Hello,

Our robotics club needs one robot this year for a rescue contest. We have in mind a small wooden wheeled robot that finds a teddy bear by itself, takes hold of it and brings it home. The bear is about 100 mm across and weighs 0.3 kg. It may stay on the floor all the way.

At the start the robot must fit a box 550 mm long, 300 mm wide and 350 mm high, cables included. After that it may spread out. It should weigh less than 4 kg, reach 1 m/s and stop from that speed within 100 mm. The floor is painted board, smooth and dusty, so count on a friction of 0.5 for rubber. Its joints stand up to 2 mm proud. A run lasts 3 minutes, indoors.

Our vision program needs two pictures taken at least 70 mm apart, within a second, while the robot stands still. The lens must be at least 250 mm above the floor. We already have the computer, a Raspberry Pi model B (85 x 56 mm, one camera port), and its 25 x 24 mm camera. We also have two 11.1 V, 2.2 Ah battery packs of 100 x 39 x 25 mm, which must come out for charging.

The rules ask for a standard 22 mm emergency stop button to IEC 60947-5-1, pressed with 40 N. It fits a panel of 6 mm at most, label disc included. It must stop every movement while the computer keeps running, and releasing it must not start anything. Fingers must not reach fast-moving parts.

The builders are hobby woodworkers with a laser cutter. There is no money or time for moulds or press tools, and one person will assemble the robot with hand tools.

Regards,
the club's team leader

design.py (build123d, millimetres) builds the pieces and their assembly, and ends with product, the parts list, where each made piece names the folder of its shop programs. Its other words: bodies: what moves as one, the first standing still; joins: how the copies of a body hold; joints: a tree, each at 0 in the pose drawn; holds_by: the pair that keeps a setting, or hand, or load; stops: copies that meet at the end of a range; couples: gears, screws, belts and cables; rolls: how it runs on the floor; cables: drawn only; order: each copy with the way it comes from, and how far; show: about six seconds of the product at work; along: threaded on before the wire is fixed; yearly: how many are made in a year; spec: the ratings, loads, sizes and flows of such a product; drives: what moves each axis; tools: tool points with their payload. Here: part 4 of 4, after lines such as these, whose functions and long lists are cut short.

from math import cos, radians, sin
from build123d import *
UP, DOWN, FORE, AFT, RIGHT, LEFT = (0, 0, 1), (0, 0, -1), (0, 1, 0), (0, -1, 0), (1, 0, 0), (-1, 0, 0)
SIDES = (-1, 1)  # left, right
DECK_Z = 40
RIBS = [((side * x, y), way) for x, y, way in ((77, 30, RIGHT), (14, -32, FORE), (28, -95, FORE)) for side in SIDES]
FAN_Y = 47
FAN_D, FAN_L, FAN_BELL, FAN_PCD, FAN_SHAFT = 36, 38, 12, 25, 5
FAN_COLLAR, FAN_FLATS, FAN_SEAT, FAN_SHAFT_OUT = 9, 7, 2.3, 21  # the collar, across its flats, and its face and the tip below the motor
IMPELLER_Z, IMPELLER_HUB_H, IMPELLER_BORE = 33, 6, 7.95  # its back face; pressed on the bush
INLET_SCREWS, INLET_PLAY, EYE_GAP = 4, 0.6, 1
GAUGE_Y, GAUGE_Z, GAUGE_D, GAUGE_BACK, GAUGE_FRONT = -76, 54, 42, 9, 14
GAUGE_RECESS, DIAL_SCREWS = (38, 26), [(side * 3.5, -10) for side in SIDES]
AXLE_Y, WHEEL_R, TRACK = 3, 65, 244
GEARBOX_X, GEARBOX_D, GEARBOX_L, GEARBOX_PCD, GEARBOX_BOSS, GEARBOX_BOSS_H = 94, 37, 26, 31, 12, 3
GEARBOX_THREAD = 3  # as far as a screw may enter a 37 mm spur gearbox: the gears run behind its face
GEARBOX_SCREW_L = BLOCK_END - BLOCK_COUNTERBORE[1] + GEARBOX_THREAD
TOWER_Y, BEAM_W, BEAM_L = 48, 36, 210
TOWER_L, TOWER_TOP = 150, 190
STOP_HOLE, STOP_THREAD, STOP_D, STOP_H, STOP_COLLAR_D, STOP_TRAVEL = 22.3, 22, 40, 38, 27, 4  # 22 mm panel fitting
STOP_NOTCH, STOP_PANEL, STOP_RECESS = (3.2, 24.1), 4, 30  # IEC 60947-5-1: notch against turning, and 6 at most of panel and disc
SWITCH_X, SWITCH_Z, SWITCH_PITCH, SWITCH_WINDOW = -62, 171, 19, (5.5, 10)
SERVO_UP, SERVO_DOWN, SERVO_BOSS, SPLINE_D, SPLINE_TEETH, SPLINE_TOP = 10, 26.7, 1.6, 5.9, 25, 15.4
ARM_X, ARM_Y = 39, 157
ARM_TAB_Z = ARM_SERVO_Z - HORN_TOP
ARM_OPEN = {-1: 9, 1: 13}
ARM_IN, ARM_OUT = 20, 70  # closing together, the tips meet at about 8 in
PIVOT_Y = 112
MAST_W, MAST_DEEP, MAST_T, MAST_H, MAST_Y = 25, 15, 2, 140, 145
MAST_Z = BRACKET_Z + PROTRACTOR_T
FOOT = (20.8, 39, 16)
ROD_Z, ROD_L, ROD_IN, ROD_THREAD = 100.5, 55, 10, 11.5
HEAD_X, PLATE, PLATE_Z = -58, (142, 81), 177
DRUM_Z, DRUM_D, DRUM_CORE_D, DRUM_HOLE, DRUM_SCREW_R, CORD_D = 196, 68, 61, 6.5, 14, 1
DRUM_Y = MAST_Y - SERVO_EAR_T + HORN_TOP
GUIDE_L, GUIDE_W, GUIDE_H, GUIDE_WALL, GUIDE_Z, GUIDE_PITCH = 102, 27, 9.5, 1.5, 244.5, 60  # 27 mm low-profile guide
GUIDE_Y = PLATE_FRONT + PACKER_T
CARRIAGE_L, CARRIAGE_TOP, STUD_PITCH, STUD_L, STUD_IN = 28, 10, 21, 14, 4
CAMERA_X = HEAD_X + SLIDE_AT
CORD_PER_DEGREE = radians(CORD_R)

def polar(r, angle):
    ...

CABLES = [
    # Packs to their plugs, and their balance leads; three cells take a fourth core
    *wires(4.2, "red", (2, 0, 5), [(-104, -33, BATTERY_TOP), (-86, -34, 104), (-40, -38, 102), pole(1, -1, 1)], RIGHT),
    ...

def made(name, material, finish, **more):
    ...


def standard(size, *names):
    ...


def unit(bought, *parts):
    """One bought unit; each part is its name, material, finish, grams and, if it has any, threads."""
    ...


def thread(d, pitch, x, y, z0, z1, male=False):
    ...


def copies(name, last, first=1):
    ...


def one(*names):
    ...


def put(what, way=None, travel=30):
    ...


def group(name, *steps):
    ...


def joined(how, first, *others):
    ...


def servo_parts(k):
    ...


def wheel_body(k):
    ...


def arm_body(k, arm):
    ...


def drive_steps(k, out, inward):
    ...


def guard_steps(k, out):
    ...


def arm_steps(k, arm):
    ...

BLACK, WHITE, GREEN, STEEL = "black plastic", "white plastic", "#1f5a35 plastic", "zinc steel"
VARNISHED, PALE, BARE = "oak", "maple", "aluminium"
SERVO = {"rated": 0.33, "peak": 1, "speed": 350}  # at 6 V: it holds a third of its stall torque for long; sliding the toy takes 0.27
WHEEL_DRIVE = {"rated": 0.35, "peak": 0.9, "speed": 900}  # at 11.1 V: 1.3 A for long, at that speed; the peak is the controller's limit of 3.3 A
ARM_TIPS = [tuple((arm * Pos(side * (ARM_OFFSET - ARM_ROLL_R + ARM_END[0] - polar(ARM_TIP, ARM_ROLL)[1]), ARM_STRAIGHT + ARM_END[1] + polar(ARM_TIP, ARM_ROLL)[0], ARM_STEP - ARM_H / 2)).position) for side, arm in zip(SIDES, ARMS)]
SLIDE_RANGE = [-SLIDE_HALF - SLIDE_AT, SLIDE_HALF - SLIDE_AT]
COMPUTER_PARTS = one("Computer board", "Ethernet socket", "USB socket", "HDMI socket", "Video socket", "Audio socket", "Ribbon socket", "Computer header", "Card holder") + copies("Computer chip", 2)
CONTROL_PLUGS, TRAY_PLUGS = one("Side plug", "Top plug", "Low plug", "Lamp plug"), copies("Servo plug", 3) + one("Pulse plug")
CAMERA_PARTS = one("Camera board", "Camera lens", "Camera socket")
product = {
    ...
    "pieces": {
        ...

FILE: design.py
        **made("Guard cheek", "plywood", VARNISHED), **made("Guard arch", "plywood", VARNISHED), **made("Guard cover", "plywood", VARNISHED),
        **made("Beam base", "plywood", "cherry"), **made("Beam rail", "pine", "cherry"), **made("Beam block", "pine", "cherry"),
        **made("Tower rear wall", "plywood", VARNISHED), **made("Tower front wall", "plywood", VARNISHED), **made("Tower roof", "plywood", "beech"),
        **made("Roof ledge", "plywood", PALE), **made("Upright", "plywood", "beech"), **made("Bay floor", "plywood", PALE), **made("Bay left end", "plywood", PALE), **made("Bay right end", "plywood", PALE),
        **made("Tray cheek", "plywood", "teak"), **made("Controller strap", "steel DC01", "black paint"),
        **made("Control board", "FR4", GREEN), **made("Servo board", "FR4", GREEN), **made("LED board", "FR4", GREEN),
        **made("Heat sink", "copper", "copper"), **made("Cooling fin", "aluminium 5052-H32", BARE),
        **made("Bracket", "aluminium 6063-T6", BARE), **made("Clamp plate", "aluminium 6061-T6", BARE),
        **made("Left arm", "aluminium 5052-H32", BARE), **made("Right arm", "aluminium 5052-H32", BARE),
        **made("Protractor", "acetal (POM)", WHITE),
        **made("Mast foot", "aluminium 6061-T6", BARE, threads=[{**thread(5, 0.8, 0, 0, 0, 0), "from": [0, 0, ROD_Z - MAST_Z], "to": [0, -ROD_THREAD, ROD_Z - MAST_Z]}, thread(5, 0.8, 0, PIVOT_Y - MAST_Y + MAST_T, 0, FOOT[2])]),
        **made("Mast", "aluminium 6063-T6", BARE),
        **made("Camera plate", "plywood", "pine"), **made("Rail packer", "spruce", "spruce"), **made("Drum flange", "plywood", "pine"), **made("Drum core", "plywood", "pine"),
        **made("Camera carrier", "acetal (POM)", "#eee8d2 plastic"), **made("Cord sleeve", "brass C360", "brass"),
        **standard("WOOD 2.5x12", "Glide screw"), **standard("TAPPING 4.2x25", "Pillar screw", "Beam screw"), **standard("TAPPING 4.2x32", "Post screw"),
        **standard("ISO7045 M3x16", "Tray screw"), **standard("TAPPING 2.2x8", "Drum screw", "Inlet screw", "Guard screw"), **standard("ISO7089 M3", "Ear washer"),
        **standard("ISO7380 M3x8", "Fan screw"), **standard("ISO7380 M4x8", "Tie screw", "Box screw"), **standard("ISO10642 M3x8", "Wheel screw"), **standard(f"ISO4762 M3x{GEARBOX_SCREW_L:g}", "Gearbox screw"),
        **standard("ISO7045 M2x6", "Switch screw"), **standard("ISO7045 M2x8", "Arm screw", "Camera screw"), **standard("ISO7045 M2.5x12", "Computer screw"),
        **standard("ISO7045 M3x4", "Fin screw", "Bridge screw"), **standard("ISO7045 M3x8", "Horn screw"), **standard("ISO7045 M3x10", "Plate screw", "Ear screw"), **standard("ISO7045 M3x20", "Control screw"),
        **standard("ISO7045 M4x20", "Servo bolt"), **standard("ISO7045 M4x25", "Rail screw"), **standard("ISO7045 M4x35", "Module screw"),
        **standard("ISO7380 M5x16", "Pivot screw"), **standard("BEARING 6801", "Bearing inner ring", "Bearing outer ring"),
        **standard("ISO4026 M4x6", "Hub set screw"), **standard("ISO4026 M3x14", "Carrier stud"), **standard("ISO2338 3x10", "Drive pin"), **standard("ROD M5x55", "Pointer rod"),
        **standard("ISO4032 M2", "Arm nut"), **standard("ISO4032 M2.5", "Computer nut"), **standard("ISO4032 M3", "Control nut", "Tray nut", "Plate nut", "Ear nut", "Carrier nut"),
        **standard("ISO4032 M4", "Tower nut", "Servo nut", "Rail nut", "Post nut"), **standard("ISO4032 M5", "Rod nut"),
        **standard("ISO7089 M5", "Impeller washer"), **standard("ISO7040 M5", "Impeller nut"), **standard("DIN315 M5", "Wing nut"),
        **unit("O-ring 110 x 5, NBR 70, stretched onto the rim", ("Tyre", "rubber", "black rubber", 8.5)),
        **unit("pan head screw M4 x 40, DIN 7985, class 8.8, zinc plated", ("Cord post", STEEL, STEEL, 4.2, thread(4, 0.7, 0, 0, -40, 0, True))),
        **unit("round spacer M3 x 1.5, bore 3.2, outside 5, brass", ("Cord bush", "brass", "brass", 0.15)),
        **unit("self-adhesive pad 56 x 30 x 6.4, soft polyurethane foam of 3 kPa", ("Battery pad", "foam", BLACK, 0.3)),
        **unit("self-adhesive pull tab, polyester fabric 15 x 0.4", ("Pull tab", "fabric", "#25408f fabric", 0.3)),
        **unit("self-adhesive seal strip 7.5 x 8, soft polyurethane foam in an airtight polyethylene skin, 0.8 m", ("Seal foam", "foam", BLACK, 3)),
        **unit("beech dowel 6 x 25", ("Deck dowel", "beech", "beech", 0.5)),
        **unit("hexagon spacer M4 x 4, bore 4.3, 7 across flats, zinc steel", ("Servo spacer", "mild steel", STEEL, 0.85)),
        **unit("small washer ISO7092 M4, 8 x 0.5, zinc steel", ("Servo washer", "mild steel", STEEL, 0.14)),
        **unit("round spacer M2 x 2, bore 2.2, outside 4, nylon", ("Camera spacer", "pa6", WHITE, 0.02)),
        **unit("large or penny washer ISO7093 M4, 12 x 1, zinc steel", *[(name, "mild steel", STEEL, 0.77) for name in ("Module washer", "Beam washer", "Tower washer", "Post washer")]),
        **unit("large or penny washer ISO7093 M3, 9 x 0.8, zinc steel", *[(name, "mild steel", STEEL, 0.35) for name in ("Carrier washer", "Glide shim")]),
        **unit("carriage bolt M5 x 40, DIN 603, class 4.6, zinc plated", ("Carriage bolt", STEEL, STEEL, 6.9, thread(5, 0.8, 0, 0, -40, -24, True))),
        **unit("pan head screw M4 x 50, DIN 7985, class 4.8, zinc plated", ("Tower bolt", STEEL, STEEL, 5, thread(4, 0.7, 0, 0, -50, 0, True))),
        **unit("round spacer M3 x 12, bore 3.2, outside 6, nylon", ("Control spacer", "pa6", WHITE, 0.28)),
        **unit("round spacer M3 x 6, bore 3.2, outside 6, nylon", ("Tray spacer", "pa6", WHITE, 0.14)),
        **unit("round spacer M2.5 x 3, bore 2.7, outside 5, nylon", ("Computer spacer", "pa6", WHITE, 0.05)),
        **unit("double-sided foam tape 30 x 30", ("LED tape", "foam", BLACK, 0.3)), **unit("double-sided foam tape 20 x 20", ("Module tape", "foam", BLACK, 0.15)),
        **unit("silicone tube 13 x 9", ("Gauge tube", "silicone", "white rubber", 0.7)),
        **unit("gear motor 37 mm with centred shaft, 12 V, 50:1, 220 rpm, 0.35 N m continuous, 0.9 N m peak, 5.5 A stall, 64-count encoder",
               ("Gearbox", "steel", "steel", 85, *[thread(3, 0.5, *polar(GEARBOX_PCD / 2, 60 * k), 0, -GEARBOX_THREAD) for k in range(6)]),
               ("Drive motor", "steel", "light grey paint", 105), ("Encoder", "pa6", BLACK, 10), ("Drive shaft", "steel C45", "steel", 5)),
        **unit("brushless inrunner motor 36 mm, 1400 KV, 12 V, 20 A, shaft 5 with a two-flat collar",
               ("Fan motor bell", "aluminium", "black anodised", 18, *[thread(3, 0.5, *polar(FAN_PCD / 2, 90 * k), 0, 7) for k in range(4)]),
               ("Fan motor jacket", "aluminium", "dark grey anodised", 14), ("Fan motor stator", "copper on silicon steel", "copper", 60),
               ("Fan motor rotor", "steel", "steel", 28, thread(5, 0.8, 0, 0, -FAN_SHAFT_OUT, IMPELLER_Z - IMPELLER_HUB_H - DECK_Z + 1, True))),
        **unit("hobby servo standard 55 g, metal gears, 6 V, 2.5 A, 1 N m", ("Servo case", "pa6, glass-filled", BLACK, 52),
               ("Servo case screw", "steel", "chrome", 0.09), ("Servo output", "brass", "brass", 2, thread(3, 0.5, 0, 0, SPLINE_TOP, SPLINE_TOP - 8))),
        **unit("servo horn, single arm, 25 teeth", ("Arm horn", "pa6", WHITE, 0.6)), **unit("servo horn, disc 35, 25 teeth", ("Drum horn", "pa6", WHITE, 2.3)),
        **unit("low-profile linear guide 27 mm, 102 long, dry plastic carriage with brass threads", ("Guide rail", "aluminium", BARE, 20),
               ("Guide carriage", "pom", "#d9c470 plastic", 7, *[thread(3, 0.5, i * STUD_PITCH / 2, 0, CARRIAGE_TOP, CARRIAGE_TOP - 4.6) for i in SIDES])),
        **unit("vacuum gauge 42, -1 to 0 bar, G1/8 below", ("Gauge case", "mild steel S235", "black paint", 47, *[thread(1.6, 0.35, *p, GAUGE_FRONT - 5, GAUGE_FRONT - 9) for p in DIAL_SCREWS]), ("Gauge stem", "brass", "brass", 10),
               ("Gauge dial", "aluminium", "white paint", 1.5), ("Dial screw", "brass", "brass", 0.1, thread(1.6, 0.35, 0, 0, -3, 0, True)), ("Gauge pointer", "aluminium", "black paint", 0.15), ("Gauge window", "acrylic", "clear", 1.2)),
        **unit("emergency stop button 22 mm, 40 mm cone head, twist release, 1 NC, 10 A", ("Stop body", "pa6", BLACK, 14, thread(STOP_THREAD, 1.5, 0, 0, -12.8, 0.5 - STOP_PANEL, True)), ("Stop head", "pa6", "#a8281e plastic", 14)),
        **unit("fixing ring M22 x 1.5", ("Stop nut", "pa6", "grey plastic", 2, thread(STOP_THREAD, 1.5, 0, 0, -6, 0))),
        **unit("switch contact block, 1 NC, 10 A", ("Stop contacts", "pa6", "dark grey plastic", 17)), **unit("yellow legend disc 44", ("Stop disc", "abs", "#e8b810 plastic", 1.8)),
        **unit("Raspberry Pi model B single-board computer, 5 V, 0.7 A", ("Computer board", "FR4", GREEN, 20), ("Ethernet socket", "steel", "nickel", 6), ("USB socket", "steel", "nickel", 5),
               ("HDMI socket", "steel", "nickel", 2), ("Video socket", "pa6", "yellow plastic", 3), ("Audio socket", "pa6", BLACK, 2), ("Ribbon socket", "pa6", BLACK, 0.5),
               ("Computer chip", "epoxy", BLACK, 0.4), ("Computer header", "pa6", BLACK, 2), ("Card holder", "pa6", BLACK, 1)),
        **unit("USB A plug with lead", ("USB plug", "pvc", BLACK, 7)), **unit("SD memory card", ("Memory card", "abs", BLACK, 2)),
        **unit("Raspberry Pi camera module, 3.3 V", ("Camera board", "FR4", "#173a26 plastic", 2), ("Camera lens", "abs", BLACK, 0.6), ("Camera socket", "pa6", "#6b4a2a plastic", 0.4)),
        **unit("brushless speed controller 12 V, 40 A, sleeved", ("Controller sleeve", "pvc", "clear", 2), ("Controller board", "FR4", "#4a5a50 plastic", 20),
               ("Controller plate", "aluminium", BARE, 9), ("Controller capacitor", "aluminium", "#1c1c50 plastic", 2.5), ("Capacitor top", "aluminium", BARE, 0.05)),
        **unit("car relay 12 V, 40 A, with tab and coil diode", ("Relay", "pa6", BLACK, 35)),
        **unit("in-line holder for a MINI blade fuse, 30 A", ("Fuse holder", "pvc", BLACK, 6)),
        **unit("MINI blade fuse 25 A, 32 V", ("Fan fuse", "pa6", "#d8d0b8 plastic", 0.6)), **unit("MINI blade fuse 10 A, 32 V", ("Drive fuse", "pa6", "#c8372a plastic", 0.6)),
        **unit("ceramic fuse 5 x 20 with wire ends, 3 A slow, sleeved", ("Logic fuse", "ceramic", "black rubber", 1.2)),
        **unit("TLE5206-2 H-bridge in TO-220-7, 40 V, 5 A, 0.4 ohm, proof against shorts and overheating", ("Bridge chip", "epoxy", BLACK, 2)),
        **unit("step-down regulator module 6 V, 8 A", ("Servo regulator", "FR4", "#d8d8dc plastic", 12)),
        **unit("step-down regulator module 5 V, 3 A", ("Logic regulator", "FR4", "#8a2020 plastic", 8)),
        **unit("low-voltage cut-off module for 3 lithium cells, 5 A, opens at 9.6 V and stays off until unplugged, own draw under 0.1 mA", ("Logic breaker", "FR4", GREEN, 8)),
        **unit("USB serial module, 5 V", ("Serial board", "FR4", GREEN, 4), ("Serial socket", "pvc", BLACK, 2)),
        **unit("Bluetooth serial module on carrier, 5 V", ("Radio carrier", "FR4", "#8a7a35 plastic", 5), ("Radio module", "FR4", "#1c3020 plastic", 6)),
        # Bare hobby packs: the fuses guard them against a short, the control board and the logic feed's cut-off against deep discharge, and they come out to a balancing charger
        **unit("lithium polymer hobby battery pack 3S, 11.1 V, 2.2 Ah, 25 C, with balance lead", ("Battery", "lithium cells in foil", "#25408f plastic", 185)),
        **unit("XT60 plug and socket, 60 A", ("Power plug", "pa6", "#e0a818 plastic", 7)),
        **unit("panel slide switch 3 A", ("Slide switch", "steel", BLACK, 3, *[thread(2, 0.4, 0, k * SWITCH_PITCH / 2, 0, -2) for k in SIDES])),
        **unit("three-lamp LED indicator block, 5 V", ("Lamp socket", "pa6", BLACK, 2), ("Status lamp", "epoxy", WHITE, 0.3)),
        # Each header is drawn as one piece with the plug that pulls off it
        **unit("angled pin header 2x9 with plug", ("Side plug", "pa6", BLACK, 3)), **unit("pin header 1x10 with plug", ("Top plug", "pa6", BLACK, 1.2)),
        **unit("pin header 2x7 with plug", ("Low plug", "pa6", BLACK, 1.8)), **unit("pin header 1x3 with plug", ("Servo plug", "pa6", BLACK, 0.5)),
        **unit("pin header 1x5 with plug", ("Pulse plug", "pa6", BLACK, 0.8)), **unit("angled pin header 1x4 with plug", ("Lamp plug", "pa6", BLACK, 0.8)),
        **unit("flat plug 1x5, 2 mm pitch", ("LED plug", "pa6", BLACK, 0.3)), **unit("crimp plug housing 2x3", ("Start plug", "pa6", BLACK, 0.7)), **unit("JST XH balance plug, four ways", ("Balance plug", "pa6", WHITE, 0.5)),
        **unit("bullet plug and socket 3.5, 40 A, sleeved", ("Bullet connector", "brass", "black rubber", 2.5)),
        **unit("trimmer potentiometer 25k", ("Trimmer", "ceramic", "#d8d0b8 plastic", 1)),
    },
    "bodies": {
        "frame": [],
        "left wheel": wheel_body(1),
        "right wheel": wheel_body(2),
        "left arm": arm_body(1, "Left arm-1"),
        "right arm": arm_body(2, "Right arm-1"),
        "drum": ["Servo output-3", "Horn screw-3", *one("Drum horn", "Drum core"), *copies("Drum flange", 2), *copies("Drum screw", 4)],
        "camera": [*one("Guide carriage", "Camera carrier"), *CAMERA_PARTS, *copies("Camera screw", 4), *copies("Camera spacer", 4), *copies("Carrier stud", 2), *copies("Cord bush", 2), *copies("Carrier washer", 2), *copies("Carrier nut", 2)],
        "fan": one("Fan motor rotor", "Impeller", "Impeller bush", "Impeller washer", "Impeller nut"),
        "stop": ["Stop head-1"],
    },
    # Machine screws and plain nuts are set with a removable threadlocker, which is not listed as a join
    "joins": [
        *joined("glue", "Chamber roof-1", *one("Seal frame", "Gauge block", "Inlet doubler"), *copies("Rib", len(RIBS)), *copies("Side rib", 2), *copies("Bolster", 2), *copies("Deck dowel", 2)),
        *joined("glue", "Seal frame-1", *one("Seal foam", "Front skirt", "Rear skirt"), *copies("Side wall", 2)), *joined("glue", "Seal foam-1", "Felt seal-1"),
        *joined("glue", "Deck-1", *one("Deck rim", "Lead pad", "Front post"), *copies("Rib", len(RIBS)), *copies("Bolster", 2), *copies("Pillar", 2), *copies("Module rest", 2)),
        *joined("glue", "Deck rim-1", *copies("Side rib", 2), *one("Front skirt", "Rear skirt")),
        *[[f"{first}-{k}", f"{second}-{k}", "glue"] for first, second in (("Side wall", "Side batten"), ("Battery", "Pull tab")) for k in (1, 2)],
        *joined("press", "Impeller bush-1", "Impeller-1"), *joined("press", "Fuse holder-1", "Fan fuse-1"), *joined("press", "Fuse holder-2", "Drive fuse-1"),
        *joined("press", "Gauge tube-1", "Gauge block-1", "Gauge stem-1"),
        *joined("press", "Hub-1", *copies("Drive pin", 2), *copies("Bearing inner ring", 2)), *joined("press", "Hub-2", *copies("Drive pin", 4, 3), *copies("Bearing inner ring", 4, 3)),
        *joined("glue", "Motor block-1", *copies("Bearing outer ring", 2)), *joined("glue", "Motor block-2", *copies("Bearing outer ring", 4, 3)),  # with a removable retaining compound
        *joined("glue", "Box front wall-1", "Box floor-1", *copies("Box end", 2), *copies("Battery pad", 2), *copies("Fuse holder", 2)), *joined("glue", "Box rear wall-1", "Box floor-1", *copies("Box end", 2)),
        *[join for k in (1, 2) for join in (*joined("glue", f"Guard cheek-{k}", f"Box end-{k}", f"Guard arch-{2 * k - 1}"), [f"Guard arch-{2 * k - 1}", f"Guard arch-{2 * k}", "glue"])],
        *joined("glue", "Logic breaker-1", *copies("Beam rail", 2)),
        *joined("rests", "Battery-1", "Box floor-1"), *joined("rests", "Battery-2", "Box floor-1"),  # and wedged by its pad
        *joined("glue", "Beam base-1", *copies("Beam rail", 2), *copies("Beam block", 2)),
        *joined("glue", "Tower roof-1", *one("Tower rear wall", "Tower front wall", "Upright", "LED tape"), *copies("Roof ledge", 2)),
        *joined("glue", "Tower rear wall-1", "Roof ledge-1"), *joined("glue", "Tower front wall-1", "Roof ledge-2"),
        *joined("glue", "LED tape-1", "LED board-1"), *joined("solder", "LED board-1", "LED plug-1"), *joined("glue", "Upright-1", "Lamp socket-1"), *joined("snap", "Stop body-1", "Stop contacts-1"),
        *joined("glue", "Tower rear wall-1", *copies("Module tape", 2), "Logic regulator-1"),
        *joined("glue", "Module tape-1", "Serial board-1"), *joined("glue", "Module tape-2", "Radio carrier-1"), *joined("glue", "Relay-1", "Servo regulator-1"),
        *joined("glue", "Tower front wall-1", "Bay left end-1", *copies("Tray cheek", 2)),  # the bay's floor and right end sit dry in their slots, and come out with the computer
        *joined("press", "USB socket-1", "USB plug-1"), *joined("press", "Card holder-1", "Memory card-1"),  # by spring tongues
        *joined("solder", "Control board-1", *CONTROL_PLUGS, *copies("Bridge chip", 2), "Heat sink-1"), *joined("solder", "Servo board-1", *TRAY_PLUGS),
        *joined("solder", "Computer board-1", *COMPUTER_PARTS[1:]), *joined("solder", "Lamp socket-1", *copies("Status lamp", 3)),
        # The gauge comes whole: its window is clipped in, its dial is screwed on, and its pointer turns on a movement that is not drawn
        *joined("solder", "Gauge case-1", "Gauge stem-1"), *joined("glue", "Gauge case-1", "Gauge window-1", "Gauge dial-1"), *joined("glue", "Gauge dial-1", "Gauge pointer-1"),
        *joined("glue", "Controller strap-1", "Controller sleeve-1"), *joined("glue", "Drum core-1", *copies("Drum flange", 2)),
    ],
    "joints": [
        *[{"name": name, "type": "hinge", "on": "frame", "moves": name, "at": [side * TRACK / 2, AXLE_Y, WHEEL_R], "axis": list(LEFT)} for side, name in zip(SIDES, ("left wheel", "right wheel"))],
        *[{"name": name, "type": "hinge", "on": "frame", "moves": name, "at": [side * ARM_X, ARM_Y, ARM_TAB_Z], "axis": [0, 0, -side], "range": [-ARM_IN - ARM_OPEN[side], ARM_OUT - ARM_OPEN[side]]} for side, name in zip(SIDES, ("left arm", "right arm"))],
        {"name": "drum", "type": "hinge", "on": "frame", "moves": "drum", "at": [HEAD_X, DRUM_Y, DRUM_Z], "axis": list(FORE), "range": [end / CORD_PER_DEGREE for end in SLIDE_RANGE]},
        {"name": "camera", "type": "slide", "on": "frame", "moves": "camera", "at": [CAMERA_X, GUIDE_Y + GUIDE_H / 2, GUIDE_Z], "axis": list(RIGHT), "range": SLIDE_RANGE},
        {"name": "fan", "type": "hinge", "on": "frame", "moves": "fan", "at": [0, FAN_Y, DECK_Z], "axis": list(DOWN)},
        {"name": "stop", "type": "slide", "on": "frame", "moves": "stop", "at": [0, TOWER_Y, TOWER_TOP + STOP_H], "axis": list(DOWN), "range": [0, STOP_TRAVEL], "holds_by": ["Stop head-1", "Stop body-1"]},
    ],
    "stops": [{"joint": "camera", "at": end, "between": ["Camera carrier-1", sleeve]} for end, sleeve in zip(SLIDE_RANGE, copies("Cord sleeve", 2))],
    "couples": [{"follows": "camera", "drive": "drum", "ratio": CORD_PER_DEGREE, "cable": True}],
    "rolls": {"along": list(FORE), "wheels": [["left wheel", "Tyre-1"], ["right wheel", "Tyre-2"]]},
    "drives": [
        *[{"joint": name, "by": [f"Gearbox-{k}", f"Drive shaft-{k}"], **WHEEL_DRIVE} for k, name in ((1, "left wheel"), (2, "right wheel"))],
        *[{"joint": name, "by": [f"Servo case-{k}", f"Servo output-{k}"], **SERVO} for k, name in ((1, "left arm"), (2, "right arm"), (3, "drum"))],
        {"joint": "fan", "by": ["Fan motor stator-1", "Fan motor rotor-1"], "rated": 0.06, "peak": 0.09, "speed": 90000},
    ],
    "tools": [{"on": name, "at": list(tip), "payload_kg": 0.3} for tip, name in zip(ARM_TIPS, one("Left arm", "Right arm"))],  # the toy is slid along the floor, not lifted
    "cables": CABLES,
    "order": [
        put("Chamber roof-1"), put("Seal frame-1", DOWN), put("Inlet doubler-1", UP), put(copies("Rib", len(RIBS)), UP), put(copies("Side rib", 2), UP), put(copies("Bolster", 2), UP), put(copies("Deck dowel", 2), UP),
        put("Gauge block-1", UP), put("Gauge tube-1", UP),
        group("deck", put("Deck-1"), put("Deck rim-1", DOWN), put(copies("Pillar", 2) + one("Front post", "Lead pad"), UP), put(copies("Pillar screw", 2) + copies("Post screw", 2), DOWN, 40),
              put(one("Fan motor bell", "Fan motor jacket", "Fan motor stator", "Fan motor rotor"), UP, 70), put(copies("Fan screw", 4), DOWN), put(copies("Module rest", 2), UP)),
        put("@deck", UP, 40), put("Side wall-1", LEFT), put("Side wall-2", RIGHT), put("Side batten-1", LEFT), put("Side batten-2", RIGHT), put("Front skirt-1", FORE, 80), put("Rear skirt-1", AFT, 80),
        group("impeller", put("Impeller-1"), put("Impeller bush-1", UP)),
        put("@impeller", DOWN, 40), put("Impeller washer-1", DOWN), put("Impeller nut-1", DOWN), put("Inlet ring-1", DOWN, 40), put(copies("Inlet screw", INLET_SCREWS), DOWN),
        put("Seal foam-1", DOWN), put("Felt seal-1", DOWN), put(copies("Glide shim", 2), DOWN), put(copies("Glide", 2), DOWN), put(copies("Glide screw", 2), DOWN),
        group("module", put("Tie plate-1"),
              *drive_steps(1, LEFT, RIGHT), put("@drive 1", AFT, 100), *drive_steps(2, RIGHT, LEFT), put("@drive 2", AFT, 100), put(copies("Tie screw", 8), FORE, 12),
              group("box", put("Box front wall-1"), put("Box floor-1", AFT), put("Box end-1", AFT, 40), put("Box end-2", AFT, 40), put(copies("Battery pad", 2), AFT, 40), put("Box rear wall-1", AFT)),
              put("@box", AFT, 60), put(copies("Box screw", 8), AFT, 45),
              *guard_steps(1, LEFT), *guard_steps(2, RIGHT)),
        put(copies("Module shim", 2), UP), put("@module", UP, 100), put(copies("Module washer", 4), DOWN), put(copies("Module screw", 4), DOWN, 50),
        group("tower", put("Beam base-1"), put(copies("Beam rail", 2), UP), put(copies("Beam block", 2), UP),
              put(copies("Tray spacer", 2), UP), group("servo board", put("Servo board-1"), put(TRAY_PLUGS, UP)), put("@servo board", UP), put(copies("Tray screw", 2), UP), put(copies("Tray nut", 2), DOWN),
              group("front wall", put("Tower front wall-1"), put("Roof ledge-2", AFT), put(copies("Tray cheek", 2), FORE), put("Bay left end-1", FORE), put(copies("Computer spacer", 2), FORE),
                    group("bay", put(COMPUTER_PARTS), put("Bay floor-1", DOWN), put("Bay right end-1", RIGHT)),
                    put("@bay", FORE, 40), put(copies("Computer screw", 2), FORE), put(copies("Computer nut", 2), AFT), put("USB plug-1", RIGHT, 50), put("Memory card-1", LEFT, 40)),
              put("@front wall", UP, 60),
              group("rear wall", put("Tower rear wall-1"), put("Roof ledge-1", FORE), put("Slide switch-1", FORE), put(copies("Switch screw", 2), AFT), put(copies("Control spacer", 4), AFT),
                    put("Module tape-1", AFT), put(one("Serial board", "Serial socket"), AFT),
                    group("control board", put("Control board-1"), put(CONTROL_PLUGS, AFT),
                          group("sink", put("Heat sink-1"), put("Cooling fin-1", RIGHT), put("Fin screw-1", LEFT, 40),
                                put(copies("Bridge chip", 2), RIGHT), put(copies("Bridge screw", 2), RIGHT, 40)), put("@sink", AFT)),
                    put("@control board", AFT), put(copies("Control screw", 4), AFT, 40), put(copies("Control nut", 4), FORE),
                    put(["Module tape-2", "Logic regulator-1"], FORE), put(one("Radio carrier", "Radio module"), FORE)),
              put("@rear wall", AFT, 60),
              group("roof", put("Tower roof-1"), put("Upright-1", UP), put("Lamp socket-1", LEFT), put(copies("Status lamp", 3), UP), put("Stop disc-1", UP),
                    put(one("Stop body", "Stop head"), UP), put("Stop nut-1", DOWN), put("Stop contacts-1", DOWN), put("LED tape-1", UP),
                    group("ring", put("LED board-1"), put("LED plug-1", DOWN)), put("@ring", LEFT, 70)),
              put("@roof", UP, 60), put(copies("Tower washer", 2), FORE), put(copies("Tower bolt", 2), FORE, 60),
              put(copies("Relay", 2), AFT, 50), put(copies("Tower nut", 2), AFT, 40), put("Servo regulator-1", AFT, 40)),
        put("@tower", UP, 60), put(one("Controller strap", "Beam washer"), UP, 70), put(copies("Beam screw", 2), UP, 70), put("Logic breaker-1", UP, 40),
        put([*one("Controller sleeve", "Controller board", "Controller plate"), *copies("Controller capacitor", 2), *copies("Capacitor top", 2)], AFT, 90),
        group("grabber", put("Bracket-1"), put(copies("Servo bolt", 4), DOWN, 50), put(copies("Servo spacer", 4), UP), put(copies("Servo spacer", 8, 5), UP),
              put(servo_parts(1), UP), put(servo_parts(2), UP), put(copies("Servo washer", 4), UP, 40), put(copies("Servo nut", 4), UP, 40), put(copies("Carriage bolt", 2), FORE, 50),
              *arm_steps(1, "Left arm-1"), *arm_steps(2, "Right arm-1"),
              put("Protractor-1", UP), put("Mast foot-1", UP), put("Pivot screw-1", DOWN, 50), put("Mast-1", UP), put("Pointer rod-1", FORE), put("Rod nut-1", FORE, 60),
              group("head", put("Camera plate-1"), put(servo_parts(3), AFT), put("Ear washer-1", LEFT), put("Ear washer-2", RIGHT), put(copies("Ear screw", 2), AFT, 40), put(copies("Ear nut", 2), FORE),
                    put("Rail packer-1", FORE), put("Guide rail-1", FORE), put(copies("Rail screw", 2), FORE, 40), put(copies("Rail nut", 2), AFT),
                    group("drum", put("Drum horn-1"), put("Drum flange-1", FORE), put("Drum core-1", FORE), put("Drum flange-2", FORE), put(copies("Drum screw", 4), AFT)),
                    put("@drum", FORE), put("Horn screw-3", FORE),
                    group("carriage", put("Guide carriage-1"), put(copies("Carrier stud", 2), FORE), put(copies("Cord bush", 2), FORE), put("Camera carrier-1", FORE), put(copies("Carrier washer", 2), FORE), put(copies("Carrier nut", 2), FORE),
                          put(copies("Camera spacer", 4), AFT), put(CAMERA_PARTS, AFT), put(copies("Camera screw", 4), AFT)),
                    put("@carriage", RIGHT, 80), put(copies("Cord post", 2), AFT, 50),
                    put(copies("Post nut", 2), FORE, 45), put(copies("Post nut", 4, 3), FORE, 45), put(copies("Post washer", 2), FORE), put(copies("Cord sleeve", 2), FORE),
                    put(copies("Post washer", 4, 3), FORE), put(copies("Post nut", 6, 5), FORE)),
              put("@head", FORE, 60), put(copies("Plate screw", 2), FORE, 40), put(copies("Plate nut", 2), AFT)),
        put("@grabber", UP, 100), put("Clamp plate-1", AFT, 18), put(copies("Wing nut", 2), AFT, 20),
        put(one("Gauge case", "Gauge stem", "Gauge dial", "Gauge pointer", "Gauge window") + copies("Dial screw", 2), UP, 60),
        *[step for k in (1, 2) for step in (group(f"pack {k}", put(f"Battery-{k}"), put(f"Pull tab-{k}", FORE)), put(f"@pack {k}", UP, 60))],
        put(copies("Power plug", 2), UP), put(copies("Fuse holder", 2), UP), put(one("Fan fuse", "Drive fuse"), UP, 15),
        put(copies("Bullet connector", 3), (-6, 8, 7)), put([*copies("Bullet connector", 5, 4), *copies("Balance plug", 2), *one("Start plug", "Logic fuse")], UP), put("Trimmer-1", AFT),
    ],
    "show": [
        {"light": True, "seconds": 0.3},
        {"move": {"left arm": 45, "right arm": 40, "drum": -105, "fan": 1800}, "seconds": 1.3},
        {"move": {"drum": 35, "roll": 120, "fan": 3600}, "seconds": 1.3},
        {"move": {"drum": -35, "roll": 260, "fan": 5400}, "seconds": 1},
        {"move": {"left arm": -14, "right arm": -19, "fan": 7200}, "seconds": 0.9},
        {"move": {"roll": 0, "drum": 0, "fan": 10800}, "seconds": 1.5},
    ],
    "spec": {"size": [478, 266, 297], "grams": 3200, "volts": 11.1,
             "loads": [{"on": name, "newtons": 5.5, "way": [side, 0, 0], "at": list(tip)} for side, tip, name in zip(SIDES, ARM_TIPS, one("Left arm", "Right arm"))]},  # at the servo's stall
}
